Hi, next job is a tool chest trolley for garages and maintenance shops: a long steel chest of drawers on wheels with a flat top to work on. Three mechanics share a bay, and each wants a section with his own key and at least four drawers. One turn should lock a whole section. If a drawer was left open, pushing it shut afterwards should lock it too. A locked drawer has to hold against a 200 N tug.

Each drawer takes 20 kg of tools, and the trolley still has to roll with all of them full. A 450 mm torque wrench should lie flat across a drawer, and so should tools 80 mm high. Drawers must come out by at least two thirds of their depth. With any one full drawer right out and the rest empty, it mustn't tip on a floor that falls 1 in 50. People push it from either end in gloves, so leave 50 mm behind whatever they hold, and it must survive someone leaning on that with 300 N. It has to stay put when parked. The bays allow 2.25 m of length and 450 mm front to back with the drawers shut, however the wheels stand. The top should be 700 to 900 mm off the floor.

We plan 2,000 a year, at a build cost of no more than €450 each. Empty, it should weigh 80 kg at most, because two people get it off the van with a tail lift. It lives indoors with oil, wet floors and knocks. Processes and suppliers are up to you.

The designer's answer:

## What the loads come to

The tools in a full drawer weigh 200 N. I aim for 67.5 kg empty, or 660 N, so the full trolley weighs at least 12 × 200 + 660 N, and more if I fit more drawers. The hard cases are:

- one full drawer out on a narrow base
- the whole load hung between wheels about 1.7 m apart
- 200 N on a locked drawer
- 300 N on a handle

## Three boxes, five rows

A 450 mm wrench and three private sections suggest three stacks side by side. Each cabinet is 615 mm wide and 655 mm high, with five drawers at 107 mm pitch. That makes 15 drawers, 3,000 N of tools and 3,660 N in all.

| Choice | Taken | Alternative | Why it loses |
|---|---|---|---|
| Body | three bolted cabinets | one 1,845 mm carcass with two partitions | saves two walls, but spreads the dies for top and bottom over 2,000 pieces a year, not 6,000 |
| Rows | five | six, rim at 888 mm | allowed, but puts another 600 N of tools high on a narrow track |
| Wheels | four, under the outer cabinets | six | the joints are meant to carry the middle cabinet, and six wheels share a load badly on an uneven floor |
| Slides | two-member, 210 mm travel | full extension, 276 mm | dearer, and one full drawer overturns with 40 N·m, not 27 |
| Lock bar | behind the drawers | in a front post | holds each drawer by one side, so a tug racks the slides |

A 275 mm slide, a 276 mm drawer and 51 mm behind it for the lock give a cabinet 330 mm deep. About 360 mm would still fit the bay and stand more steadily. I stay at 330 mm to save sheet and mass.

## Standing on a 249 mm track

The castors sit 40 mm from the edges of the base. At worst a swivel wheel trails inward and its contact lies 62 mm behind the front. A full drawer's centre comes 71 mm in front, so it overturns with 200 N × 133 mm = 27 N·m. The empty drawer's own shift adds 4 and the floor's fall about 9. Against these 40 N·m stand 660 N × 103 mm = 68 N·m, with the empty weight taken at mid-depth.

The 100 mm castors are rated 180 kg each and carry 93 kg on average, or 124 kg by the usual rule of counting on only three of four. One end swivels and the other is fixed, because four swivels would let a long trolley drift sideways. The swivel pair has brake pedals.

## Hanging the middle cabinet

Each end pair pushes up with 1,830 N, 555 mm from the joint. The outer cabinet weighs 1,220 N, 307 mm from it. The joint therefore bends with 1,830 × 0.555 − 1,220 × 0.307 = 640 N·m. Over the 607 mm between upper and lower M8 bolts, the two lower bolts pull with about 530 N each.

The 0.76 mm sides need backing there. Joint angles of 2.28 mm steel lead the pull into floor, front rail and rear flange. Channels of the same gauge do this work over the castors. The angles' bending and the load on their welds still have to be worked out.

## Carrying the drawers

Pierced uprights hold the slides, two to a side. Their holes lie at half the drawer pitch, so one pressing fits left and right when turned end for end. The slides are rated 25 kg a pair. In each drawer side a round hole places the slide, and a 6 mm slot takes up pitch error.

Each front folds forward into a ledge that carries a full-width aluminium pull, with 16 mm behind it for fingers.

## Locking five drawers from the back

A bought cam lock turns a 5 mm rod that runs to the rear. Its 7 mm crank drives an upright bar down 11.7 mm, and the bar then drops to its stop at 12.5 mm. Five hooks enter windows in plates under the drawers, 4.5 mm below the floors' undersides.

A half turn leaves the crank near dead centre at both ends. Unlocked, it stands 10° past the top, so the bar's weight holds the plug against its stop. Locked, the crank has left the short lower prong of the bar's fork. A drawer pushed in late can then lift the bar by the hook's 30° nose, and the bar falls back.

Under a 200 N tug:

- The bar, 18 × 1.52 mm on guides 238 mm apart, sees at most 10.9 N·m / 82 mm³ = 133 MPa.
- The 3.5 mm bridge behind a window, taken as built in over 10 mm, sees 250 N·mm / 3.1 mm³ = 81 MPa.

## Handles for steering

A 22 mm tube sits on two flat arms that hook through slots in the end side. Someone leaning on the tube's end puts 300 N × 280 / 240 = 350 N on the nearer arm. Its weakest section is at the upper screw hole: 350 N × 75 mm / 111 mm³ = 236 MPa, in S355. A 2.28 mm doubler of S355 backs the thin side and hangs from the top.

## Materials and processes at 2,000 a year

| Pieces | Material | Process | What it asks |
|---|---|---|---|
| Sides, backs, stiffeners, rod brackets | DC01, 0.61 to 1.52 mm | laser, press brake | reliefs at the corners, hems where hands reach |
| Tops, bottoms | DC01, 0.76 mm | compound die, press brake | one blank for all three cabinets |
| Drawer bodies, fronts, backs | DC01, 0.61 mm | progressive die | 30,000 of each a year pay for it |
| Slide carriers | DC01, 0.76 mm | progressive die | one shape for every position |
| Handle doublers | S355, 2.28 mm | progressive die | 3.5 mm inside radius, slot pierced after bending |
| Strikers | DC01, 1.52 mm | compound die | flat |
| Castor channels, joint angles | S355, 2.28 mm | laser, press brake | 3.5 mm inside radius |
| Handle arms | S355, 4.76 mm | blank, bend, drill | 9 mm inside radius |
| Handle tubes | S235 | saw, weld | stock size |
| Lock bars | S235, 1.52 mm | compound die, press brake | only the fork is folded |
| Lock rods | S235 wire | wire bender | straights between bends |
| Lock drivers | S235, 1.52 mm | laser, multi-slide | passes through the lock's hole |
| Pulls | 6063-T6 | extrude, saw, anodise | constant section |
| Mats, liners | foam | steel-rule die | flat |
| Tube plugs | TPE | injection moulding | draft, low barbs |

Sheet pieces and handles are powder coated at 80 µm after welding. Bar, rod and driver are zinc plated, because they slide. Slides, locks, castors, guide bushes and fasteners are bought to standard patterns. Labels are bought printed.

## Order of assembly

1. Spot weld each shell, with pins placing the carriers' feet, then coat it.
2. Tilt in the lock bar and rivet its guides. Fit rod, driver and lock.
3. Bolt the cabinets together. Add castors and handles.
4. Rivet the slides to the carriers.
5. Weld and coat the drawers, slide on and stake the pulls, lay in the liners, and rivet the drawers to their slides.
6. Lay the mats on top, stick on the labels and insert the keys.

## Check against the brief

| Target | Verdict |
|---|---|
| Three locked sections, four drawers or more each | met: five each. Own keys aren't specified yet: a trolley's three locks must be ordered with different key codes |
| One turn locks; a late drawer locks itself | not met yet: a drawer 3 to 14 mm ajar stops the key; otherwise met in the geometry, feel to be tested |
| 200 N on a locked drawer | bar and striker hold by the sums above, against yields of 235 MPa (S235) and 140 MPa (DC01); guides and welds to be tested |
| 20 kg a drawer, rolls when full | slides and castors are rated above it: 25 kg a pair for about 22 kg with the drawer, 180 kg a castor for 124 kg; shell and rolling to be tested |
| 450 mm wrench, 80 mm tools | met: 508 mm and 89 mm |
| Opens two thirds | met: 210 of 276 mm, 76% |
| One full drawer out, 1 in 50 | met by calculation: 40 against 68 N·m |
| 50 mm behind the handle | met: 58 mm |
| 300 N on the handle | arms hold by calculation, at 236 of 355 MPa, and doublers by estimate. I estimate that doublers of 1.52 mm DC01 would start to yield at their slot corners near 350 N shared by both arms, and a lean at one end of the tube puts that on one. At 2.28 mm the gauge alone gives 175 N × (2.28 / 1.52)² = 394 N an arm, and S355 adds to it; to be tested |
| Stays put when parked | to be tested |
| 2.25 m by 450 mm | met: 2,009 mm, and 393 mm with the swivel wheels turned outward, or about 416 mm with a spare key sticking out over a pull |
| Top at 700 to 900 mm | met: mat at 769, rim at 781 mm |
| Flat top to work on | missed over the full length: rims stand 12 mm above the mats at both joints. The inner sides must end level with the mats, unless the buyer, still to be asked, prefers three trays |
| 80 kg empty | 67.5 kg is the aim; I estimate about 72 kg coated; to be weighed |
| Oil, wet floors, knocks | coated and plated; to be tested |
| €450 | not costed: bought units, press work and coating must be priced before release; two-member slides, shared pressings and a standard lock serve it |

Weak spots, accepted except where I ask for a change:

- Nothing stops a user from opening several full drawers. Three out, with the rest empty, overturn with over 90 N·m if a swivel wheel trails inward, and tip the trolley on a level floor. A printed warning label on the front of each top drawer therefore allows only one loaded drawer out at a time across all three cabinets, which is what the brief asks the trolley to stand and how others of its kind are rated. It also says that heavy tools belong low. The model leaves the labels out. The hazard stays open, because three mechanics will each open a drawer. I have to ask the buyer whether they can work by that rule; if not, the track must widen.
- The handles are for steering. A pair of arms yields at about 1,050 N, and lifting one end of the full trolley takes far more.
- A drawer 3 to 14 mm ajar stops the bar, and the key stays in. Between 3 and 6.5 mm, an estimated 0.35 N·m on the key can force it on and leave that drawer unlocked. The key must always be able to finish its turn, and the bar must fall in when the drawer is pushed home; until then the whole section stays open. Taking the lower prong off the fork frees the key, but leaves the 163 g bar only its own 1.6 N to fall with, where I ask 5 N of the crank. A bar that hung in dirty guides would then leave a section open with its key drawn. Whether the weight is enough, or a spring must help it, has to be worked out on trial bars. The model doesn't have this change yet, and it holds up the release.
- Repeated slams against the out-stops load the carriers' necks; try this on first samples.
- The back panel can be welded in the wrong way round, so the fixture must prevent it.
- A spare key left hanging at the lock must be held aside to shut the top drawer.

design.py (build123d, millimetres) builds the pieces and their assembly, and ends with product, the parts list, where each made piece names the folder of its shop programs. Part 1 of 2:

FILE: design.py
"""Tool trolley: three five-drawer steel cabinets, bolted together, on four castors."""
from math import cos, radians, tan

from build123d import *


# Sheet work
THIN, SHEET, PLATE, HEAVY, FLAT = 0.61, 0.76, 1.52, 2.28, 4.76  # stock gauges
BEND_R = 1  # inside radius; one thickness in the plate gauge
HEAVY_R = 3.5  # inside radius of the base members and handle doublers, which are of S355
HEM, RELIEF, HEAVY_RELIEF = 8, 2.5, HEAVY_R + 1.5 * HEAVY
RETURN, LAP, FOOT = 10, 15, 20  # stiffening and spot-weld flanges
COAT = 0.1  # holes for locks and rivets are cut larger by the powder coat on each edge

# Cabinet: x from its middle, y from its front, z from its underside
WIDTH, DEPTH, HEIGHT = 615, 330, 655
POST, EAR_W, EAR_DROP = 38, 54, 24
SILL, LINTEL, TRAY = 47, 587, 640
MAT_T = 3
HALF = WIDTH / 2
INSIDE, JAMB = HALF - SHEET, HALF - POST
BACK_Y, CEILING = DEPTH - SHEET - THIN, TRAY - SHEET
PAN_Y = (SHEET + BACK_Y) / 2
SKIRT = 36  # side flanges of top and bottom
BOLT_YS, BOLT_Z = (47, DEPTH - 47), 16.5  # joining bolts
ANGLE_W, CHANNEL_H, END_GAP = 34, 28, 0.3  # backing of the lower bolts and the castors
M6_HOLE, M8_HOLE, M8_COARSE_HOLE, WASHER_T, SPRING_WASHER_T = 6.6, 9, 10, 1.6, 2
WELD_NUT_H, WELD_NUT_HOLE = 6.5, 10.5  # DIN 929 M8
STIFFENER_W, STIFFENER_D = 34, 30
CARRIER_X, CARRIER_YS = JAMB - 3, (73, 201)  # a slide's fixing holes lie four System 32 pitches apart
CARRIER_W, CARRIER_WEB, CARRIER_NECK = 23, 15, 25
PILOT_D, PILOT_X, PILOT_Y = 4, 20, 28  # pins through top, bottom and both feet place a carrier for welding
CARRIER_Z = (SHEET + HEAVY + CEILING) / 2

# Drawer: y from its face, z from the lower edge of its front
DRAWERS, PITCH, FIRST_Z = 5, 107, 50
DRAWN_OUT = ((125, 100, 80, 60, 40), (110, 95, 55, 35, 35), (110, 85, 65, 50, 15))  # lowest first
SLIDE_H, SLIDE_T, SLIDE_L, TRAVEL = 27, 10, 275, 210  # standard 27 x 10 two-member ball slide
SIDE_ROOM = 10.6  # 10.4 when coated; the slide's float tabs take up 10 to 11
SLIDE_Y, SLIDE_Z = 3, CARRIER_Z - FIRST_Z - (DRAWERS - 1.5) * PITCH / 2
RAIL_T, BUFFER, LUG, RAIL_SLOT = 1, 5, 3, 10  # the slide's wall, stops and fixing slots
RIVET_YS, RIVET_HOLE, RIVET_SLOT = (25, 249), 4.1, 6  # the rivet's head covers the slot
SPARE_SLOT_YS = (48, 80)
TAB_T = SIDE_ROOM - SLIDE_T + RAIL_T
DRAWER_W, DRAWER_D, DRAWER_H = 2 * (CARRIER_X - SIDE_ROOM), 276, 92
FLOOR_Z = 6  # a loaded floor sags 5 and still passes over the pull below
FRONT_W, FRONT_H, LIP, LIP_ANGLE, FRONT_HEM = 530, 102, 13, 35, 6
LEDGE, LEDGE_DROP, STAKE_L, STAKE_H = 19, 11, 6, 2.5  # the fold that carries the pull
PULL_WALL, PULL_CROWN, PULL_HEEL = 1.2, 1, 3.5
PULL_PLAY, PULL_UNDER = 0.45, 0.8  # beside and under the bare ledge, for the coat and the scatter of fold and extrusion
LINER_T = 2
DRAWER_END = DRAWER_D + 2 * THIN

# Central lock
LOCK_Z, BEZEL_D, BEZEL_H, PLUG_HEAD_D, KEY_TURN = 613, 24, 4, 16, 180
LOCK_HOLE, LOCK_FLATS, SQUARE, TAIL_THREAD = 19, 16, 7, 4  # standard cam lock: double-D hole, square spigot with an M4 screw
BARREL_L, PLUG_D, PLUG_HEAD_L, SQUARE_Y, SQUARE_L, TAIL_DEPTH = 22, 12, 2, 24, 1.3, 8
CLIP_W, CLIP_H, CLIP_T, CLIP_GAP, CLIP_BOW = 32, 26, 0.8, 14, 0.6  # bowed 1.5 when free, 0.4 on the coated rail
BOW_D, KEY_T, BLADE_W, BLADE_L, EYE_D, EYE_Y = 20, 2, 7, 20, 5, 15.5
RING_R, RING_WIRE, RING_DROP = 9, 1.2, 10.6
SPARE_POSES = ((0, 0), (0, 40), (-90, 0))
SPARE_SWING = 75  # a hand holds the spare key aside to shut the top drawer
RING_LEANS = ((23, 157), (23, 157), (0, 110))
DRIVER_D, DRIVER_L, DRIVER_X, DRIVER_WEB, DRIVER_HOLE = 15, 14, 9.6, 10, 6.5
ROD_D, ROD_Y, ROD_L, ROD_R, ROD_FLAT, ROD_PLAY = 5, 29, 297, 7.5, 16, 0.4
ROD_FLAT_T, ROD_FLAT_W = 0.4 * ROD_D, 1.96 * ROD_D
CRANK, CRANK_Y, CRANK_PIN, CRANK_RUN, PAST_CENTRE = 7, 296, 14, 12, 10
BRACKET_Y, BRACKET_L, BRACKET_H = 321, 20, 24
BAR_W, HEAD_L, PRONG, PRONG_GAP = 18, 32, 10, ROD_D + ROD_PLAY
PRONG_TIPS = (-7, 5)  # the fork's upper and lower tip, from the lock's axis
HOOK_L, HOOK_H, TOOTH, THROAT, NOSE_ANGLE, HOOK_CLEAR = 45, 22, 9, 27.5, 30, 8
GUIDE_D, GUIDE_L, GUIDE_FLANGE, GUIDE_FLANGE_T = 8, 4, 12, 2  # ISO 2795 flanged bush, its bore opened to the rivet's hole
GUIDE_Y, GUIDE_ZS, GUIDE_PLAY = BACK_Y - 21, (90, 328, 566), 0.8
BAR_DROP, OVERRUN = 12.5, 1.5  # from unlocked to the bar's lower and upper stop; the crank drives it down 11.7
STRIKER_W, STRIKER_EYE, STRIKER_BRIDGE, STRIKER_ROOM, LOCK_PLAY = 24, (10, 20), 3.5, 12, 3
BAR_X, BAR_Y = (STIFFENER_W + GUIDE_L - GUIDE_FLANGE_T) / 2, BACK_Y - 2
HOOK_Z = FIRST_Z + FLOOR_Z + HOOK_CLEAR
HEAD_Z = LOCK_Z + CRANK * cos(radians(PAST_CENTRE)) + ROD_D / 2

# Handle
TUBE_D, TUBE_WALL, TUBE_L = 22.225, 1.6, 320  # 7/8 inch tube
CAP_D, CAP_H, CAP_DISH_R, CAP_DISH = 24, 2.5, 6, 0.3
CAP_L, CAP_WALL, CAP_GRIP, CAP_BARBS = 14, 1.2, 0.4, (-10, -5)
ARM_W, ARM_L, ARM_LEG, ARM_RISE = 36, 65, 54, 15
ARM_R = 9  # inside radius of the knee, which lies in the slot
ARM_YS, ARM_Z, SLOT_H, SCREW_DROPS = (45, DEPTH - 45), 560, 13, (14, 42)
DOUBLER_W, DOUBLER_D, DOUBLER_L = 52, 20, 240

# Castors: z from the mounting face
CASTOR_H, WHEEL_D, WHEEL_W, TRAIL = 126, 100, 30, 22
CASTOR_X, CASTOR_YS = HALF - 60, (40, 2 * PAN_Y - 40)  # centred on the bottom panel
CASTOR_PLATE, CASTOR_HOLES = (95, 70), (76, 45)  # standard 3 x 1 3/4 inch hole pattern, for M8
FORK_T, FORK_GAP, FORK_RIB_X, AXLE_D = 2.5, 33, -12, 8
CROWN_Z, CROWN_T, KINGPIN_D = 12, 4, 10
SWIVELS, PEDAL_TILT, SLIT_X, SLIT_Z = (20, 135), 28, 19, 3
AXLE_Z = WHEEL_D / 2 - CASTOR_H

MIN, MID, MAX = Align.MIN, Align.CENTER, Align.MAX


def folded(t, *corners, r=BEND_R):
    """Section of a folded sheet; the metal lies left of the line through the corners."""
    points, r = [Vector(corner) for corner in corners], max(t, r)
    with BuildSketch() as section:
        with BuildLine():
            Polyline(points)
            offset(amount=t, side=Side.LEFT, kind=Kind.INTERSECTION)
        make_face()
        for before, corner, after in zip(points, points[1:], points[2:]):
            outside = (corner - before).cross(after - corner).Z > 0
            for vertex, radius in zip(section.vertices().sort_by_distance(corner), (r + t, r) if outside else (r, r + t)):
                fillet(section.vertices().sort_by_distance(vertex)[0], radius)
    return section.sketch


def hem(t, gap, length=HEM):
    """Section of an edge folded back on itself: the crest on y = 0, the first leg from x = 0."""
    with BuildSketch() as section:
        with Locations((t + gap / 2, -length)):
            SlotOverall(2 * length, gap + 2 * t, rotation=90)
            SlotOverall(2 * (length - t), gap, rotation=90, mode=Mode.SUBTRACT)
            Rectangle(length, length, align=(MID, MAX), mode=Mode.SUBTRACT)
    return section.sketch


def blank_corners(piece, t=PLATE):
    """The edges that run through the thickness of a heavy stamping."""
    return piece.edges().filter_by(GeomType.LINE).filter_by(lambda e: abs(e.length - t) < 0.001)


def footed_channel(t, width, depth, length, flange, r=BEND_R, notch=2 * RELIEF):
    """Channel, open toward -y, that hangs from z = 0 by a foot on each leg; its web stops short of a pan's flange."""
    x = width / 2
    with BuildPart() as channel:
        with BuildSketch(Plane.XY.offset(-length)):
            add(folded(t, (x, -depth), (x, 0), (-x, 0), (-x, -depth), r=r))
        extrude(amount=length - flange - RELIEF)
        with BuildSketch(Plane.XZ.offset(depth)):
            add(folded(t, (x, -length), (x, -t), (x + LAP, -t), r=r))
            mirror(about=Plane.YZ)
        extrude(amount=notch - depth)
    return channel.part


def arm_cutouts():
    """The slot for a handle's arm, and the holes for its screws."""
    with BuildSketch() as cutouts:
        RectangleRounded(ARM_W + 2, SLOT_H, 1)
        with Locations([(0, -drop) for drop in SCREW_DROPS]):
            Circle(M6_HOLE / 2)
    return cutouts.sketch


def side_panel(end, left):
    with BuildPart() as side:
        with BuildSketch():
            add(folded(SHEET, (HALF - EAR_W, 0), (HALF, 0), (HALF, DEPTH), (HALF - LAP, DEPTH)))
        extrude(amount=HEIGHT - 1.5)
        with BuildSketch(Plane.XZ):  # the post ends in a pointed ear that laps the lock rail
            Polygon((0, 0), (JAMB + RELIEF, 0), (JAMB + RELIEF, LINTEL + RELIEF),
                    (HALF - EAR_W, HEIGHT - EAR_DROP), (HALF, HEIGHT), (0, HEIGHT), align=None)
        extrude(amount=-SHEET, mode=Mode.SUBTRACT)
        with BuildSketch(Plane.XY.offset(SILL + 1)):  # return along the opening
            add(folded(SHEET, (JAMB, RETURN), (JAMB, 0), (JAMB + LAP, 0)))
        extrude(amount=LINTEL - SILL - 2)
        with BuildSketch(Plane.XZ.offset(-DEPTH / 2)):  # rim, hemmed inward where two cabinets touch
            with Locations((INSIDE if end else INSIDE - 2 * SHEET, HEIGHT)):
                add(hem(SHEET, SHEET))
        extrude(amount=DEPTH / 2 - RELIEF - SHEET, both=True)
        with BuildSketch(Plane.YZ.offset(HALF)):
            if end:
                with Locations([(y, ARM_Z) for y in ARM_YS]):
                    add(arm_cutouts())
            else:
                with Locations([(y, z) for y in BOLT_YS for z in (BOLT_Z, TRAY - BOLT_Z)]):
                    Circle(M8_HOLE / 2)
        extrude(amount=-SHEET, mode=Mode.SUBTRACT)
        if left:
            mirror(about=Plane.YZ, mode=Mode.REPLACE)
    return side.part


def make_end_side_left():
    return side_panel(end=True, left=True)


def make_end_side_right():
    return side_panel(end=True, left=False)


def make_inner_side_left():
    return side_panel(end=False, left=True)


def make_inner_side_right():
    return side_panel(end=False, left=False)


def hemmed_panel(width, height):
    """Upright panel behind y = 0, its top edge hemmed toward +y."""
    with BuildPart() as panel:
        with BuildSketch(Plane.YZ):
            Rectangle(THIN, height - HEM, align=MIN)
            with Locations((0, height)):
                add(hem(THIN, THIN))
        extrude(amount=width / 2, both=True)
    return panel.part


def make_back_panel():
    return hemmed_panel(WIDTH - 4, HEIGHT)


def make_back_stiffener():
    half = (CEILING - SHEET) / 2
    with BuildPart() as stiffener:  # carries the lock bar, and leads the pull of a locked drawer into top and bottom
        with Locations((0, BACK_Y, CEILING)):
            add(footed_channel(SHEET, STIFFENER_W, STIFFENER_D, half, LAP))
        mirror(about=Plane.XY.offset(CEILING - half))
        with BuildSketch(Plane.YZ):  # the right leg is notched for the strikers and pierced for the guides
            with Locations([(BAR_Y - BAR_W, FIRST_Z + FLOOR_Z - PLATE / 2 + n * PITCH) for n in range(DRAWERS)]):
                SlotOverall(STIFFENER_D, STRIKER_ROOM, align=(MAX, MID))
            with Locations([(GUIDE_Y, z) for z in GUIDE_ZS]):
                Circle(RIVET_HOLE / 2 + COAT)
        extrude(amount=STIFFENER_W, mode=Mode.SUBTRACT)
    return stiffener.part


def pan(rail):
    """Flanged on three sides; the fourth folds into a front rail."""
    with BuildPart() as tray:
        with BuildSketch(Plane.YZ):
            add(folded(SHEET, (RETURN, rail), (SHEET, rail), (SHEET, 0), (BACK_Y, 0), (BACK_Y, LAP)))
        extrude(amount=INSIDE - RELIEF, both=True)
        with BuildSketch(Plane.XZ.offset(RELIEF - BACK_Y)):
            add(folded(SHEET, (-INSIDE, SKIRT), (-INSIDE, 0), (INSIDE, 0), (INSIDE, SKIRT)))
        extrude(amount=BACK_Y - SHEET - 2 * RELIEF)
        with BuildSketch(Plane.YZ), Locations([(y, BOLT_Z) for y in BOLT_YS]):
            Circle(M8_HOLE / 2)
        extrude(amount=HALF, both=True, mode=Mode.SUBTRACT)
        with Locations([(0, y + PILOT_Y) for y in CARRIER_YS]), GridLocations(2 * (CARRIER_X + PILOT_X), 0, 2, 1):
            Hole(PILOT_D / 2)
    return tray.part


def make_top_tray():
    with BuildPart() as top:
        add(pan(TRAY - LINTEL))
        with BuildSketch(Plane.XZ), Locations((0, TRAY - LOCK_Z)):
            Circle(LOCK_HOLE / 2 + COAT)
            Rectangle(BEZEL_D, LOCK_FLATS + 2 * COAT, mode=Mode.INTERSECT)
        extrude(amount=-2 * SHEET, mode=Mode.SUBTRACT)
    return top.part


def make_bottom_panel():
    with BuildPart() as bottom:
        add(pan(SILL))
        with Locations([(x, y) for x in (-CASTOR_X, CASTOR_X) for y in CASTOR_YS]), GridLocations(*CASTOR_HOLES, 2, 2):
            Hole(M8_HOLE / 2)
    return bottom.part


def boxed_member(corners, left, right, pilot_xs):
    """Heavy section under two carriers. From left to right its ends fold up, to be welded to the lower rail and the rear flange."""
    end = PAN_Y - 2 * SHEET - END_GAP
    with BuildPart() as member:
        with BuildSketch(Plane.XZ):
            add(folded(HEAVY, *corners, r=HEAVY_R))
        extrude(amount=end - HEAVY_RELIEF, both=True)
        with BuildSketch(Plane.YZ.offset(left)):
            add(folded(HEAVY, (-end, CHANNEL_H), (-end, 0), (end, 0), (end, CHANNEL_H), r=HEAVY_R))
        extrude(amount=right - left)
        fillet(blank_corners(member, HEAVY).group_by(Axis.Z)[-1], 3)
        with Locations([(x, y + PILOT_Y - PAN_Y) for x in pilot_xs for y in CARRIER_YS]):
            Hole(M6_HOLE / 2)  # the carriers' pins pass freely
    return member.part


def make_castor_channel():
    x, pilot = INSIDE - SHEET - CASTOR_X, CARRIER_X + PILOT_X - CASTOR_X
    with BuildPart() as channel:
        add(boxed_member([(-x, CHANNEL_H), (-x, 0), (x, 0), (x, CHANNEL_H)], HEAVY_RELIEF - x, x - HEAVY_RELIEF, (-pilot, pilot)))
        with Locations([(0, y - PAN_Y) for y in CASTOR_YS]), GridLocations(*CASTOR_HOLES, 2, 2):
            Hole(WELD_NUT_HOLE / 2)
    return channel.part


def make_joint_angle():
    pilot = CARRIER_X + PILOT_X - INSIDE + SHEET
    with BuildPart() as angle:  # leads the pull of the lower joining bolts into bottom, rail and back
        add(boxed_member([(-ANGLE_W, 0), (0, 0), (0, CHANNEL_H)], -ANGLE_W, -HEAVY_RELIEF, [pilot]))
        with Locations(Plane.YZ), Locations([(y - DEPTH / 2, BOLT_Z - SHEET) for y in BOLT_YS]):
            Hole(M8_COARSE_HOLE / 2)
    return angle.part


def make_slide_carrier():
    wall, web, end = INSIDE - SHEET - CARRIER_X, CARRIER_WEB, CEILING - SHEET - CARRIER_Z
    with BuildPart() as carrier:  # Z section whose web runs on past the skirts and ends in feet
        with BuildSketch():
            add(folded(SHEET, (wall, web + LAP), (wall, web), (0, web), (0, web - CARRIER_W)))
        extrude(amount=TRAY - SKIRT - RELIEF - CARRIER_Z, both=True)
        with BuildSketch(Plane.YZ.offset(PILOT_X)):
            add(folded(SHEET, (web + FOOT, -end), (web, -end), (web, end), (web + FOOT, end)))
        extrude(amount=CARRIER_NECK / 2, both=True)
        with BuildSketch(Plane.YZ), GridLocations(0, PITCH / 2, 1, 2 * DRAWERS):  # the holes suit either end up
            Circle(RIVET_HOLE / 2 + COAT)
        extrude(amount=SHEET, mode=Mode.SUBTRACT)
        with Locations((PILOT_X, PILOT_Y)):
            Hole(PILOT_D / 2)
    return carrier.part


def make_handle_doubler():
    with BuildPart() as doubler:  # backs the end side behind an arm
        add(footed_channel(HEAVY, DOUBLER_W, DOUBLER_D, DOUBLER_L, SKIRT, r=HEAVY_R, notch=HEAVY_RELIEF))
        fillet(blank_corners(doubler, HEAVY), 0.8)
        with BuildSketch(Plane.XZ), Locations((0, ARM_Z - CEILING)):
            add(arm_cutouts())
        extrude(amount=HEAVY, mode=Mode.SUBTRACT)
    return doubler.part


def make_top_mat():
    with BuildPart() as mat:
        with BuildSketch():
            RectangleRounded(WIDTH - 6, DEPTH - 6, 2)
        extrude(amount=MAT_T)
    return mat.part


def make_drawer_body():
    x, y = DRAWER_W / 2, DRAWER_D / 2
    front, rear = ((at - THIN - y, SLIDE_Z - FLOOR_Z) for at in RIVET_YS)
    with BuildPart() as body:
        with BuildSketch(Plane.XZ):  # floor and hemmed sides
            add(folded(THIN, (0, 0), (x, 0), (x, DRAWER_H - HEM)))
            with Locations((x - 3 * THIN, DRAWER_H)):
                add(hem(THIN, THIN))
            mirror(about=Plane.YZ)
        extrude(amount=y - RELIEF, both=True)
        with BuildSketch(Plane.XY.offset(RELIEF)):  # weld tabs on the sides
            add(folded(THIN, (x - LAP, -y), (x, -y), (x, y), (x - LAP, y)))
            mirror(about=Plane.YZ)
        extrude(amount=DRAWER_H - HEM - 2 * RELIEF)
        with BuildSketch(Plane.YZ):  # weld tabs on the floor
            add(folded(THIN, (-y, LAP), (-y, 0), (y, 0), (y, LAP)))
        extrude(amount=x - LAP - RELIEF, both=True)
        with BuildSketch(Plane.YZ):  # the front hole places the slide; the rear slot takes up the pitch of its holes
            with Locations(front):
                Circle(RIVET_HOLE / 2 + COAT)
            with Locations(rear):
                SlotOverall(RIVET_SLOT, RIVET_HOLE + 2 * COAT)
        extrude(amount=x, both=True, mode=Mode.SUBTRACT)
    return body.part


def ledge_corners():
    """The slanted ends of the ledge's lower edge, which lead the pull on and take its stakes."""
    x = FRONT_W / 2
    with BuildSketch() as corners:
        Polygon((x, -PULL_UNDER), (x, STAKE_H), (x - STAKE_L, 0), (x - STAKE_L, -PULL_UNDER), align=None)
        mirror(about=Plane.YZ)
    return corners.sketch


def make_drawer_front():
    lip = Vector(0, LIP).rotate(Axis.Z, -LIP_ANGLE)
    hem_root = Vector(-lip.X, 0) + lip.normalized() * FRONT_HEM
    with BuildPart() as front:
        with BuildSketch(Plane.YZ):  # ledge for the pull above, hemmed lip below
            add(folded(THIN, (THIN - LEDGE, FRONT_H - LEDGE_DROP), (THIN - LEDGE, FRONT_H - THIN),
                       (0, FRONT_H - THIN), (0, lip.Y), hem_root))
            with Locations(Location((-lip.X, 0), 180 - LIP_ANGLE) * Pos(-3 * THIN, 0)):
                add(hem(THIN, THIN, FRONT_HEM))
        extrude(amount=FRONT_W / 2, both=True)
        with BuildSketch(Plane.XY.offset(LIP)):  # the ends are hemmed rearward, up to the pull
            with Locations(Location((FRONT_W / 2 + 2 * THIN, 3 * THIN), -90)):
                add(hem(THIN, THIN, FRONT_HEM))
            mirror(about=Plane.YZ)
        extrude(amount=FRONT_H - LEDGE_DROP - RELIEF - LIP)
        with BuildSketch(Plane.XZ.offset(LEDGE)), Locations((0, FRONT_H - LEDGE_DROP)):
            add(ledge_corners())
        extrude(amount=-THIN, mode=Mode.SUBTRACT)
    return front.part


def make_drawer_back():
    return hemmed_panel(DRAWER_W - 2, DRAWER_H)

def make_pull(staked=True):
    """Wraps the drawer's ledge, whose upper front corner is the origin, and lies on its coat."""
    out, hook, top, floor = PULL_PLAY + PULL_WALL, THIN + PULL_PLAY, COAT + PULL_WALL, -LEDGE_DROP - PULL_UNDER
    with BuildPart() as pull:
        with BuildSketch(Plane.YZ) as section:
            with BuildLine():
                Polyline((-out, top), (LEDGE + THIN + out, top), (LEDGE + THIN + out, -PULL_HEEL),
                         (LEDGE + hook, -PULL_HEEL), (LEDGE + hook, COAT), (-PULL_PLAY, COAT),
                         (-PULL_PLAY, floor), (hook, floor), (hook, STAKE_H - LEDGE_DROP),
                         (THIN + out, STAKE_H - LEDGE_DROP), (THIN + out, floor - PULL_WALL), (-out, floor - PULL_WALL))
                SagittaArc((-out, floor - PULL_WALL), (-out, top), PULL_CROWN)
            make_face()
            fillet(section.vertices().group_by(Axis.X)[0], 2)
            fillet(section.vertices().filter_by(lambda v: v.X > hook + 0.1 or abs(v.Y - COAT) < 0.01), 0.4)
        extrude(amount=FRONT_W / 2, both=True)
        if staked:  # the hook is driven in under the ledge's corners
            for y, mode in ((0, Mode.ADD), (PULL_WALL, Mode.SUBTRACT)):
                with BuildSketch(Plane.XZ.offset(-y)), Locations((0, -LEDGE_DROP)):
                    add(ledge_corners())
                extrude(amount=hook, dir=(0, 1, 0), mode=mode)
    return pull.part


def make_striker():
    eye = BAR_Y - THROAT + LOCK_PLAY - DRAWER_END
    with BuildPart() as striker:  # lies under the drawer's floor, which takes its pull edgewise; die roll up
        with BuildSketch():
            with Locations((0, -FOOT)):
                RectangleRounded(STRIKER_W, FOOT + eye + STRIKER_BRIDGE, 2, align=(MID, MIN))
            with Locations((0, eye)):
                RectangleRounded(*STRIKER_EYE, 1, align=(MID, MAX), mode=Mode.SUBTRACT)
        extrude(amount=-PLATE)
    return striker.part

def make_liner():
    with BuildPart() as liner:
        with BuildSketch():
            RectangleRounded(DRAWER_W - 5, DRAWER_D - 5, 2)
        extrude(amount=LINER_T)
    return liner.part


def make_lock_driver():
    with BuildPart() as driver:  # a stirrup, small enough to pass through the lock's hole
        with BuildSketch():
            add(folded(PLATE, (-DRIVER_D, 0), (DRIVER_X, 0), (DRIVER_X, DRIVER_L), (-DRIVER_D, DRIVER_L)))
        extrude(amount=DRIVER_D, both=True)
        with BuildSketch(Plane.XZ):
            Circle(DRIVER_D / 2)
            Rectangle(DRIVER_D, DRIVER_WEB, align=(MIN, MID))
        extrude(amount=-DRIVER_L, mode=Mode.INTERSECT)
        with BuildSketch(Plane.XZ):  # the front leg sits on the lock's square, in place of a cam
            Rectangle(SQUARE + 0.15, SQUARE + 0.15)
        extrude(amount=-PLATE, mode=Mode.SUBTRACT)
        with BuildSketch(Plane.XZ.offset(-DRIVER_L)):  # the rear leg takes the rod's flat, and lets a screwdriver through
            Rectangle(ROD_FLAT_T + ROD_PLAY, ROD_FLAT_W + ROD_PLAY)
            Circle(DRIVER_HOLE / 2)
        extrude(amount=PLATE, mode=Mode.SUBTRACT)
    return driver.part


def make_lock_rod():
    throw, neck = Vector(0, 0, CRANK).rotate(Axis.Y, -PAST_CENTRE), ROD_FLAT + 1.2 * ROD_D
    front, rear = (CRANK_Y - ROD_Y + way * CRANK_PIN / 2 for way in (-1, 1))
    with BuildPart() as rod:  # captive between the driver's screw and the stiffener's web
        with BuildSketch(Plane.XZ):
            Rectangle(ROD_FLAT_T, ROD_FLAT_W)
        extrude(amount=-ROD_FLAT)
        with BuildSketch(Plane.XZ.offset(-neck)) as wire:
            Circle(ROD_D / 2)
        with BuildLine() as path:
            FilletPolyline((0, neck), (0, front - CRANK_RUN), throw + (0, front), throw + (0, rear), (0, rear + CRANK_RUN),
                           (0, ROD_L), radius=ROD_R)
        shoulder = rod.faces().sort_by(Axis.Y)[-1]
        sweep(path=path.wire())
        loft([shoulder, wire.face().moved(Plane.XZ.offset(-neck).location)])
    return rod.part


def make_rod_bracket():
    x = STIFFENER_W / 2 - SHEET
    with BuildPart() as bracket:  # stands in the stiffener and bears the rod's end
        with BuildSketch():
            add(folded(PLATE, (x, -BRACKET_L), (x, 0), (-x, 0), (-x, -BRACKET_L)))
        extrude(amount=BRACKET_H / 2, both=True)
        fillet(blank_corners(bracket), 1.5)
        with Locations(Plane.XZ):
            Hole((ROD_D + ROD_PLAY) / 2 + COAT)
    return bracket.part


def make_lock_bar():
    tip, face, lip = -THROAT - 1.5, PLATE / 2, HEAD_Z - PRONG_GAP
    (upper, lower), root, slot = PRONG_TIPS, CRANK + ROD_D / 2 + 1.5, GUIDE_D + BAR_DROP + OVERRUN
    slots = [(GUIDE_Y - BAR_Y, z + (BAR_DROP - OVERRUN) / 2) for z in GUIDE_ZS]
    with BuildPart() as bar:  # stands on edge against the pull of a locked drawer
        with BuildSketch(Plane.XY.offset(lip - PRONG)):
            add(folded(PLATE, (upper - BAR_X, -HEAD_L), (face, -HEAD_L), (face, 0)))
        extrude(amount=HEAD_Z - lip + 2 * PRONG)
        # The crank drives the fork both ways. Once locked it has left the short prong, so that a late drawer can lift the bar
        with BuildSketch(Plane.XZ), Locations((-BAR_X, 0)):
            Polygon((upper, 0), (lower, 0), (lower, lip), (root, lip), (root, HEAD_Z), (upper, HEAD_Z), align=None)
        extrude(amount=HEAD_L, mode=Mode.SUBTRACT)
        with BuildSketch(Plane.YZ):
            with Locations((0, HOOK_Z)):
                Rectangle(BAR_W, lip - HOOK_Z, align=(MAX, MIN))
            with Locations([(0, HOOK_Z + n * PITCH) for n in range(DRAWERS)]):
                Polygon((-BAR_W, HOOK_H), (-HOOK_L, HOOK_H), (-HOOK_L, (HOOK_L + tip) * tan(radians(NOSE_ANGLE))),
                        (tip, 0), (-THROAT, 0), (-THROAT, TOOTH), (-BAR_W, TOOTH), align=None)
            with Locations(slots):
                Rectangle(GUIDE_D + GUIDE_FLANGE, slot + GUIDE_FLANGE)
        extrude(amount=face, both=True)
        fillet(blank_corners(bar), 0.8)
        with BuildSketch(Plane.YZ), Locations(slots):  # the slots' ends stop the bar, with or without the rod
            SlotOverall(slot, GUIDE_D + GUIDE_PLAY, rotation=90)
        extrude(amount=face, both=True, mode=Mode.SUBTRACT)
    return bar.part


def make_handle_tube():
    with BuildPart() as tube:
        with BuildSketch(Plane.XZ):
            Circle(TUBE_D / 2)
            Circle(TUBE_D / 2 - TUBE_WALL, mode=Mode.SUBTRACT)
        extrude(amount=TUBE_L / 2, both=True)
    return tube.part


def make_handle_arm():
    with BuildPart() as arm:
        with BuildSketch(Plane.XZ):  # the leg lies inside the cabinet, in the doubler
            add(folded(FLAT, (0, -ARM_LEG), (0, 0), Vector(ARM_L, 0).rotate(Axis.Z, ARM_RISE), r=ARM_R))
        extrude(amount=ARM_W / 2, both=True)
        fillet(blank_corners(arm, FLAT), 2.5)
        with Locations(Plane.YZ), Locations([(0, -drop) for drop in SCREW_DROPS]):
            Hole(M6_HOLE / 2)
    return arm.part


def make_tube_plug():
    bore, draft = TUBE_D / 2 - TUBE_WALL, tan(radians(1)) * CAP_L
    barbs = [corner for z in CAP_BARBS for corner in ((bore + CAP_GRIP, z - 1), (bore + CAP_GRIP, z), (bore, z + CAP_GRIP))]
    with BuildPart() as plug:
        with BuildSketch(Plane.XZ) as section:  # hollow shank with two barbed rings that are tight in the tube
            Polygon((CAP_DISH_R + 1, CAP_H), (CAP_DISH_R, CAP_H - CAP_DISH), (0, CAP_H - CAP_DISH), (0, 0), (bore - CAP_WALL, 0),
                    (bore - CAP_WALL + draft, -CAP_L), (bore - 0.3, -CAP_L), *barbs, (bore + draft, 0), (CAP_D / 2, 0),
                    (CAP_D / 2 - 0.1, CAP_H), align=None)
            fillet(section.vertices().sort_by_distance((CAP_D / 2, CAP_H))[0], 1.5)
            fillet(section.vertices().sort_by_distance((bore - CAP_WALL, 0))[0], 0.5)
        revolve()
    return plug.part


# Bought units and fasteners
def make_slide_outer():
    x, z = RAIL_T - SLIDE_T, SLIDE_H / 2
    with BuildPart() as rail:
        with BuildSketch(Plane.XZ):
            add(folded(RAIL_T, (x, 4 - z), (x, -z), (0, -z), (0, z), (x, z), (x, z - 4)))
        extrude(amount=-SLIDE_L)
        with Locations((-RAIL_T, SLIDE_L)):
            Box(7, BUFFER, SLIDE_H - 10, align=(MAX, MAX, MID))
        with Locations((-RAIL_T, SLIDE_L - BUFFER - LUG - TRAVEL)):
            Box(4, LUG, 8, align=(MAX, MAX, MID))
        with BuildSketch(Plane.YZ):  # the front hole places the slide; the rear slot takes up the carriers' pitch
            with Locations((CARRIER_YS[0] - SLIDE_Y, 0)):
                Circle(RIVET_HOLE / 2)
            with Locations((CARRIER_YS[1] - SLIDE_Y, 0)):
                SlotOverall(RAIL_SLOT, RIVET_HOLE)
        extrude(amount=-RAIL_T, mode=Mode.SUBTRACT)
    return rail.part


def make_slide_inner():
    length, web, edge = SLIDE_L - BUFFER, SIDE_ROOM - SLIDE_T, SIDE_ROOM - 2 * RAIL_T
    tabs = [(y - SLIDE_Y, 0) for y in RIVET_YS]
    with BuildPart() as rail:
        with BuildSketch(Plane.XZ):
            add(folded(RAIL_T, (edge, 9), (web, 9), (web, -9), (edge, -9)))
            with Locations((SIDE_ROOM - 4.5, 0)), GridLocations(0, 21.3, 1, 2):  # the two rows of balls
                RectangleRounded(6.6, 3.4, 1)
        extrude(amount=-length)
        with Locations((TAB_T, LUG), (TAB_T, length)):  # a lug closes each end
            Box(6, LUG, 12, align=(MIN, MAX, MID))
        with BuildSketch(Plane.YZ):
            with Locations(tabs):
                Rectangle(14, 10)
            with Locations([(y, 0) for y in SPARE_SLOT_YS]):
                SlotOverall(RAIL_SLOT, 4.5)
        extrude(amount=TAB_T, mode=Mode.SUBTRACT)
        with BuildSketch(Plane.YZ), Locations(tabs):  # float tabs, lanced on three sides
            with Locations((1, 0)):
                Rectangle(14, 8)
            Circle(RIVET_HOLE / 2, mode=Mode.SUBTRACT)
        extrude(amount=TAB_T)
    return rail.part


def make_bar_guide():
    with BuildPart() as bush:  # the flange's outer face is z = 0
        Cylinder(GUIDE_D / 2, GUIDE_L, align=(MID, MID, MAX))
        Cylinder(GUIDE_FLANGE / 2, GUIDE_FLANGE_T, align=(MID, MID, MAX))
        Hole(RIVET_HOLE / 2)
    return bush.part


def make_lock_barrel():
    with BuildPart() as barrel:
        with BuildSketch(Plane.XZ):
            Circle(BEZEL_D / 2)
        extrude(amount=BEZEL_H)
        fillet(barrel.edges().sort_by(Axis.Y)[0], 3)
        with BuildSketch(Plane.XZ):
            Circle(LOCK_HOLE / 2 - 0.15)
            Rectangle(LOCK_HOLE, LOCK_FLATS - 0.3, mode=Mode.INTERSECT)
        extrude(amount=-BARREL_L)
        with BuildSketch(Plane.XZ.offset(-SHEET)):  # grooves for the clip
            Rectangle(BEZEL_D, BEZEL_D)
            Rectangle(BEZEL_D, CLIP_GAP, mode=Mode.SUBTRACT)
        extrude(amount=-CLIP_T - CLIP_BOW, mode=Mode.SUBTRACT)
        with Locations(Plane.XZ.offset(BEZEL_H)):
            CounterBoreHole(PLUG_D / 2, PLUG_HEAD_D / 2, PLUG_HEAD_L)
    return barrel.part


def make_lock_plug():
    with BuildPart() as plug:
        with BuildSketch(Plane.XZ.offset(BEZEL_H)):
            Circle(PLUG_D / 2 - 0.05)
        extrude(amount=-BEZEL_H - BARREL_L - 0.1)
        with BuildSketch(Plane.XZ.offset(BEZEL_H)):
            Circle(PLUG_HEAD_D / 2 - 0.3)
        extrude(amount=-PLUG_HEAD_L)
        with BuildSketch(Plane.XZ.offset(-SQUARE_Y)):  # stop washer
            Circle(PLUG_D / 2 + 1)
        extrude(amount=SQUARE_Y - BARREL_L - 0.1)
        with Locations((0, SQUARE_Y)):
            Box(SQUARE, SQUARE_L, SQUARE, align=(MID, MIN, MID))
        with Locations(Plane.ZX.offset(SQUARE_Y + SQUARE_L)):
            Hole(TAIL_THREAD / 2, TAIL_DEPTH)
        with Locations((0, -BEZEL_H)):
            Box(KEY_T + 0.1, BLADE_L, BLADE_W + 0.1, align=(MID, MIN, MID), mode=Mode.SUBTRACT)
    return plug.part


def make_lock_clip():
    with BuildPart() as clip:
        with BuildSketch():
            with BuildLine():
                SagittaArc((-CLIP_W / 2, 0), (CLIP_W / 2, 0), CLIP_BOW)
                offset(amount=CLIP_T, side=Side.LEFT)
            make_face()
        extrude(amount=CLIP_H, both=True)
        with BuildSketch(Plane.XZ):
            RectangleRounded(CLIP_W, CLIP_H, 4)
            with Locations((LOCK_HOLE / 2, 0)):
                Rectangle(CLIP_W, CLIP_GAP, align=(MAX, MID), mode=Mode.SUBTRACT)
        extrude(amount=BARREL_L, both=True, mode=Mode.INTERSECT)
    return clip.part


def make_key():
    """The eye is the origin."""
    with BuildPart() as key:
        with BuildSketch(Plane.YZ) as outline:
            with Locations((EYE_Y - BOW_D / 2, 0)):
                RegularPolygon(BOW_D / 2, 8, major_radius=False, rotation=22.5)
            fillet(outline.vertices(), 5)
            with Locations((EYE_Y, 0)):
                Rectangle(BLADE_L, BLADE_W, align=(MIN, MID))
            chamfer(outline.vertices().group_by(Axis.X)[-1], 2)
            with Locations((EYE_Y + BLADE_L / 2, BLADE_W / 2)), GridLocations(4, 0, 4, 1):
                RegularPolygon(1.5, 4, mode=Mode.SUBTRACT)
            Circle(EYE_D / 2, mode=Mode.SUBTRACT)
        extrude(amount=KEY_T / 2, both=True)
    return key.part


def make_key_ring():
    with BuildPart(Plane.XZ) as ring:
        Torus(RING_R, RING_WIRE / 2)
    return ring.part


def castor_plate():
    with BuildPart() as plate:
        with BuildSketch():
            RectangleRounded(*CASTOR_PLATE, 8)
            with GridLocations(*CASTOR_HOLES, 2, 2):
                Circle(M8_HOLE / 2, mode=Mode.SUBTRACT)
        extrude(amount=-FORK_T)
    return plate.part


def fork_legs(*corners):
    """Two legs that taper from the corners to the axle, which is the origin, with its nut."""
    face = FORK_GAP / 2 + FORK_T
    with BuildPart() as legs:
        with BuildSketch(Plane.XZ.offset(face), Plane.XZ.offset(-FORK_GAP / 2)) as outline:
            Polygon((-9, -13), (9, -13), *corners, align=None)
            fillet(outline.vertices().group_by(Axis.Y)[0], 10)
        extrude(amount=-FORK_T)
        Cylinder(AXLE_D / 2, 2 * face, rotation=(90, 0, 0))
        with BuildSketch(Plane.XZ.offset(-face)):
            RegularPolygon(6.5, 6, major_radius=False)
        extrude(amount=-5)
    return legs.part


def axle_head(neck):
    with BuildPart() as head:
        with BuildSketch(Plane.XZ.offset(FORK_GAP / 2 + FORK_T + neck)):
            Circle(7)
        extrude(amount=3)
        fillet(head.edges().sort_by(Axis.Y)[0], 2.5)
        with BuildSketch(Plane.XZ):
            Circle(AXLE_D / 2)
        extrude(amount=FORK_GAP / 2 + FORK_T + neck)
        with Locations(head.faces().sort_by(Axis.Y)[0]):  # the axle's end is hollow and rolled over
            Hole(AXLE_D / 2 - 1, 2.5)
    return head.part


def make_fixed_fork():
    with BuildPart() as fork:
        add(castor_plate())
        with Locations((0, 0, AXLE_Z)):
            add(fork_legs((21, 18), (21, -AXLE_Z - FORK_T), (-21, -AXLE_Z - FORK_T), (-21, 18)))
            add(axle_head(0))
    return fork.part


def make_swivel_plate():
    under = -CROWN_Z - CROWN_T - 0.1
    with BuildPart() as plate:
        add(castor_plate())
        with BuildSketch(Plane.XZ):  # ball race and kingpin
            Polygon((0, 0), (0, under - 3), (9, under - 3), (9, under), (KINGPIN_D / 2, under),
                    (KINGPIN_D / 2, -CROWN_Z), (22, -CROWN_Z), (26, -FORK_T), (26, 0), align=None)
        revolve()
    return plate.part


def make_swivel_fork():
    top = -AXLE_Z - CROWN_Z
    with BuildPart() as fork:
        with BuildSketch(Plane.XY.offset(-CROWN_Z)):
            Circle(23)
            with Locations((-TRAIL - 3, 0)):
                Rectangle(TRAIL + 19, FORK_GAP + 2 * FORK_T, align=(MIN, MID))
            Circle(KINGPIN_D / 2 + 0.1, mode=Mode.SUBTRACT)
        extrude(amount=-CROWN_T)
        with Locations((-TRAIL, 0, AXLE_Z)):
            add(fork_legs((TRAIL + 16, top - 14), (TRAIL + 16, top), (-3, top)))
            add(axle_head(FORK_T))
        with Locations((FORK_RIB_X, 0, -CROWN_Z - CROWN_T)), GridLocations(0, FORK_GAP + 1.6 * FORK_T, 1, 2):  # a rib down each leg
            Cone(0.4 * FORK_T, 0.7 * FORK_T, top - 26, align=(MID, MID, MAX))
    return fork.part


def make_brake_pedal():
    with BuildPart() as pedal:
        with BuildSketch(Plane.XZ) as rocker:
            Polygon((-27, -9), (27, -9), (34, 16), (10, 12), (-10, 12), (-34, 16), align=None)
            fillet(rocker.vertices().group_by(Axis.Y)[0], 12)
            Circle(12)
            Circle(AXLE_D / 2 + 0.1, mode=Mode.SUBTRACT)
            with Locations((-SLIT_X, SLIT_Z), (SLIT_X, SLIT_Z)):  # a slit at each end of the cam
                SlotOverall(9, 3, rotation=90, mode=Mode.SUBTRACT)
        extrude(amount=FORK_T)
        with BuildSketch(Plane.XZ):  # treads
            Polygon((10, 10), (38, 14.7), (38, 16.7), (10, 12), align=None)
            mirror(about=Plane.YZ)
        extrude(amount=14)
    return pedal.part


def make_wheel():
    r, side = WHEEL_D / 2, WHEEL_W / 2
    with BuildPart() as wheel:
        with BuildSketch() as section:  # the tread rises to the mould's seam
            Polygon((0, -side), (r - 1, -side), (r, 0), (r - 1, side), (0, side), align=None)
            fillet(section.vertices().group_by(Axis.X)[1], 6)
        revolve(axis=Axis.Y)
        with Locations(Plane.XZ):
            with Locations((0, 0, -side), (0, 0, side)):
                Cylinder(r - 10, 3, mode=Mode.SUBTRACT)
            Cylinder(12, FORK_GAP - 0.6)
            Hole(AXLE_D / 2 + 0.1)
    return wheel.part


def make_bolt(length):
    with BuildPart() as bolt:  # ISO 4017 M8
        with BuildSketch():
            RegularPolygon(13 / 2, 6, major_radius=False)
        extrude(amount=5.3)
        Cylinder(8 / 2, length, align=(MID, MID, MAX))
    return bolt.part


def make_nut(d, flats, height, collar_d, collar_z):
    with BuildPart() as nut:
        with BuildSketch():
            RegularPolygon(flats / 2, 6, major_radius=False)
        extrude(amount=height)
        with BuildSketch():  # the nylon insert above, or a weld nut's spigot below
            Circle(collar_d / 2)
        extrude(amount=collar_z)
        Hole(d / 2)
    return nut.part


def make_washer(outside, t):
    with BuildPart() as washer:  # for M8
        Cylinder(outside / 2, t, align=(MID, MID, MIN))
        Hole(8.4 / 2)
    return washer.part


def make_pan_screw(d, length, head_d, head_h):
    with BuildPart() as screw:  # cross recessed
        Cylinder(head_d / 2, head_h, align=(MID, MID, MIN))
        fillet(screw.edges().sort_by(Axis.Z)[-1], 0.6 * head_h)
        Cylinder(d / 2, length, align=(MID, MID, MAX))
        with Locations((0, 0, head_h)), PolarLocations(0, 2, angular_range=180):
            Box(d, d / 5, head_h, mode=Mode.SUBTRACT)
    return screw.part


def make_rivet(grip):
    with BuildPart() as rivet:  # ISO 15979, as set: the shank has swollen to fill its hole
        Cone(4, 2, 1.3, align=(MID, MID, MIN))
        Cylinder(RIVET_HOLE / 2, grip, align=(MID, MID, MAX))
        with Locations((0, 0, -grip)):
            Cone(2, 3, 3, align=(MID, MID, MAX))
    return rivet.part


if __name__ == "__main__":
    def at(places, piece):
        return [place * piece for place in places]

    cabinets = [Pos(n * WIDTH, 0, CASTOR_H) for n in (-1, 0, 1)]
    left_end, right_end = cabinets[0] * Pos(0, DEPTH) * Rot(Z=180), cabinets[2]
    bases = [c * Pos(0, PAN_Y, SHEET) * Rot(Z=turn) for c in cabinets for turn in (180, 0)]
    carriers = [c * Pos(0, y, CARRIER_Z) * Rot(Y=turn) * Pos(CARRIER_X, 0) for c in cabinets for y in CARRIER_YS for turn in (180, 0)]
    bays = [c * Pos(0, 0, FIRST_Z + n * PITCH) for c in cabinets for n in range(DRAWERS)]
    outs = [out for cabinet in DRAWN_OUT for out in cabinet]
    drawers = [bay * Pos(0, -out) for bay, out in zip(bays, outs)]
    floors = [d * Pos(0, 0, FLOOR_Z) for d in drawers]
    flanks = [Pos(0, 0, SLIDE_Z) * Rot(Y=turn) for turn in (180, 0)]
    locks = [c * Pos(0, SHEET, LOCK_Z) for c in cabinets]
    keys = [lock * Pos(0, -BEZEL_H - EYE_Y) for lock in locks]
    rings = [key * Pos(0, 0, -RING_DROP) for key in keys]
    spares = [ring * Pos(0, 0, -RING_DROP) * Rot(Z=twist) * Rot(X=tilt - 90) for ring, (tilt, twist) in zip(rings, SPARE_POSES)]
    ties = [(c * Pos(HALF, y, z), grip) for z, grip in ((BOLT_Z, 2 * SHEET + HEAVY), (TRAY - BOLT_Z, 2 * SHEET))
            for c in cabinets[:2] for y in BOLT_YS]
    head_seats, nut_seats = ([tie * Rot(Y=turn) * Pos(0, 0, grip) for tie, grip in ties] for turn in (-90, 90))
    castors = [c * Pos(x, y) for c, x in ((cabinets[0], -CASTOR_X), (cabinets[2], CASTOR_X)) for y in CASTOR_YS]
    castor_holes = [castor * hole for castor in castors for hole in GridLocations(*CASTOR_HOLES, 2, 2)]
    castor_seats = [hole * Rot(X=180) * Pos(0, 0, FORK_T) for hole in castor_holes]
    swivels = [castor * Rot(Z=turn) for castor, turn in zip(castors, SWIVELS)]
    axles = [swivel * Pos(-TRAIL, 0, AXLE_Z) for swivel in swivels] + [castor * Pos(0, 0, AXLE_Z) for castor in castors[2:]]
    arms = [end * Pos(INSIDE - HEAVY, y, ARM_Z) for end in (left_end, right_end) for y in ARM_YS]
    tubes = [end * Pos(INSIDE - HEAVY, DEPTH / 2, ARM_Z) * Rot(Y=-ARM_RISE) * Pos(ARM_L + TUBE_D / 2, 0, FLAT / 2)
             for end in (left_end, right_end)]
    rivet_seats = [d * f * Pos(DRAWER_W / 2 - THIN, y) * Rot(Y=-90) for d in drawers for f in flanks for y in RIVET_YS]
    slide_seats = [b * f * Pos(CARRIER_X - RAIL_T, y) * Rot(Y=-90) for f in flanks for b in bays for y in CARRIER_YS]
    guide_seats = [c * Pos(STIFFENER_W / 2 + GUIDE_L, GUIDE_Y, z) * Rot(Y=90) for c in cabinets for z in GUIDE_ZS]
    arm_holes = [arm * Pos(0, 0, -drop) * Rot(Y=90) for arm in arms for drop in SCREW_DROPS]

    on_washer = Pos(0, 0, WASHER_T)

    assembly = Compound(children=[
        cabinets[0] * make_end_side_left(),  # End side left-1
        cabinets[2] * make_end_side_right(),  # End side right-1
        *at(cabinets[1:], make_inner_side_left()),  # Inner side left
        *at(cabinets[:2], make_inner_side_right()),  # Inner side right
        *at([c * Pos(0, DEPTH - SHEET) * Rot(Z=180) for c in cabinets], make_back_panel()),  # Back panel
        *at(cabinets, make_back_stiffener()),  # Back stiffener
        *at([c * Pos(0, 0, TRAY) * Rot(Y=180) for c in cabinets], make_top_tray()),  # Top tray
        *at(cabinets, make_bottom_panel()),  # Bottom panel
        *at([cabinets[0] * Pos(-CASTOR_X, PAN_Y, SHEET), cabinets[2] * Pos(CASTOR_X, PAN_Y, SHEET)], make_castor_channel()),  # Castor channel
        *at([base * Pos(INSIDE - SHEET, 0) for base in bases[1:-1]], make_joint_angle()),  # Joint angle
        *at([arm * Pos(HEAVY, 0, CEILING - ARM_Z) * Rot(Z=-90) for arm in arms], make_handle_doubler()),  # Handle doubler
        *at(carriers, make_slide_carrier()),  # Slide carrier
        *at([c * Pos(0, DEPTH / 2, TRAY) for c in cabinets], make_top_mat()),  # Top mat
        *at([f * Pos(0, THIN + DRAWER_D / 2) for f in floors], make_drawer_body()),  # Drawer body
        *at(drawers, make_drawer_front()),  # Drawer front
        *at([f * Pos(0, DRAWER_END) * Rot(Z=180) for f in floors], make_drawer_back()),  # Drawer back
        *at([f * Pos(BAR_X, DRAWER_END) for f in floors], make_striker()),  # Striker

        *at([d * Pos(0, -LEDGE, FRONT_H) for d in drawers], make_pull()),  # Pull
        *at([f * Pos(0, THIN + DRAWER_D / 2, THIN) for f in floors], make_liner()),  # Liner
        *at([b * f * Pos(CARRIER_X, SLIDE_Y) for b in bays for f in flanks], make_slide_outer()),  # Slide outer
        *at([d * f * Pos(DRAWER_W / 2, SLIDE_Y) for d in drawers for f in flanks], make_slide_inner()),  # Slide inner
        *at(rivet_seats, make_rivet(THIN + TAB_T)),  # Rivet
        *at(slide_seats, make_rivet(RAIL_T + SHEET)),  # Slide rivet
        *at(locks, make_lock_barrel()),  # Lock barrel
        *at(locks, make_lock_plug()),  # Lock plug
        *at([lock * Pos(0, SHEET) for lock in locks], make_lock_clip()),  # Lock clip
        *at(keys + spares, make_key()),  # Key
        *at(rings, make_key_ring()),  # Key ring
        *at([lock * Pos(0, ROD_Y) for lock in locks], make_lock_rod()),  # Lock rod
        *at([lock * Pos(0, SQUARE_Y) for lock in locks], make_lock_driver()),  # Lock driver
        *at([lock * Pos(0, SQUARE_Y + PLATE) * Rot(X=-90) for lock in locks], make_pan_screw(TAIL_THREAD, 6, 10, 2.4)),  # Driver screw
        *at([c * Pos(0, BRACKET_Y, LOCK_Z) for c in cabinets], make_rod_bracket()),  # Rod bracket
        *at([c * Pos(BAR_X, BAR_Y) for c in cabinets], make_lock_bar()),  # Lock bar
        *at(guide_seats, make_bar_guide()),  # Bar guide
        *at(guide_seats, make_rivet(GUIDE_L + SHEET)),  # Guide rivet
        *at(tubes, make_handle_tube()),  # Handle tube
        *at(arms, make_handle_arm()),  # Handle arm
        *at([tube * Rot(X=turn) * Pos(0, 0, TUBE_L / 2) for tube in tubes for turn in (90, -90)], make_tube_plug()),  # Tube plug
        *at([hole * Pos(0, 0, HEAVY + SHEET) for hole in arm_holes], make_pan_screw(6, 16, 12, 4.6)),  # Handle screw
        *at([hole * Pos(0, 0, -FLAT) * Rot(X=180) for hole in arm_holes], make_nut(6, 10, 5.2, 9, 7)),  # Handle nut
        *at(castors[:2], make_swivel_plate()),  # Swivel plate
        *at(swivels, make_swivel_fork()),  # Swivel fork
        *at([axle * Pos(0, -FORK_GAP / 2 - FORK_T) * Rot(Y=PEDAL_TILT) for axle in axles[:2]], make_brake_pedal()),  # Brake pedal
        *at(axles[:2], make_wheel()),  # Swivel wheel
        *at([castors[2], castors[3] * Rot(Z=180)], make_fixed_fork()),  # Fixed fork
        *at(axles[2:], make_wheel()),  # Fixed wheel
        *at([hole * Pos(0, 0, SHEET + HEAVY) for hole in castor_holes], make_nut(8, 14, WELD_NUT_H, WELD_NUT_HOLE - 0.1, -0.9)),  # Weld nut
        *at([seat * Pos(0, 0, SPRING_WASHER_T) for seat in castor_seats], make_bolt(16)),  # Castor screw
        *at(castor_seats, make_washer(14.8, SPRING_WASHER_T)),  # Castor washer
        *at([seat * on_washer for seat in head_seats[:4]], make_bolt(25)),  # Lower bolt
        *at([seat * on_washer for seat in head_seats[4:]], make_bolt(20)),  # Upper bolt
        *at([seat * on_washer for seat in nut_seats], make_nut(8, 13, 6.8, 12, 9.2)),  # Joining nut
        *at(head_seats + nut_seats, make_washer(16, WASHER_T)),  # Joining washer
    ])

    def copies(piece, count, unit=1):
        """The copies that belong to the unit-th cabinet, drawer, end or row, which has count of them."""
        return [f"{piece}-{count * (unit - 1) + n + 1}" for n in range(count)]

    def put(names, way, travel):
        return {"put": names, "from": way, "travel": travel}

    def made(material, finish, *names):
        return {name: {"folder": name.lower().replace(" ", "_"), "material": material, "finish": finish} for name in names}

    def bought(unit, material, finish, *names):
        return {name: {"bought": unit, "material": material, "finish": finish} for name in names}

    def hinge(name, on, axis, **more):
        return {"name": name, "type": "hinge", "on": on, "moves": name, "at": axis.position, "axis": axis.direction, **more}

    def slide(name, on, place, way, **more):
        return {"name": name, "type": "slide", "on": on, "moves": name, "at": place.position, "axis": way, **more}

    UP, DOWN, LEFT, RIGHT, FRONT, REAR = [0, 0, 1], [0, 0, -1], [-1, 0, 0], [1, 0, 0], [0, -1, 0], [0, 1, 0]
    BLUE = "#10288c paint"
    sides = [("End side left-1", "Inner side right-1"), ("Inner side left-1", "Inner side right-2"), ("Inner side left-2", "End side right-1")]
    bodies, joins, joints, stops, followers, order, slide_steps, drawer_steps = {"frame": []}, [], [], [], [], [], [], []
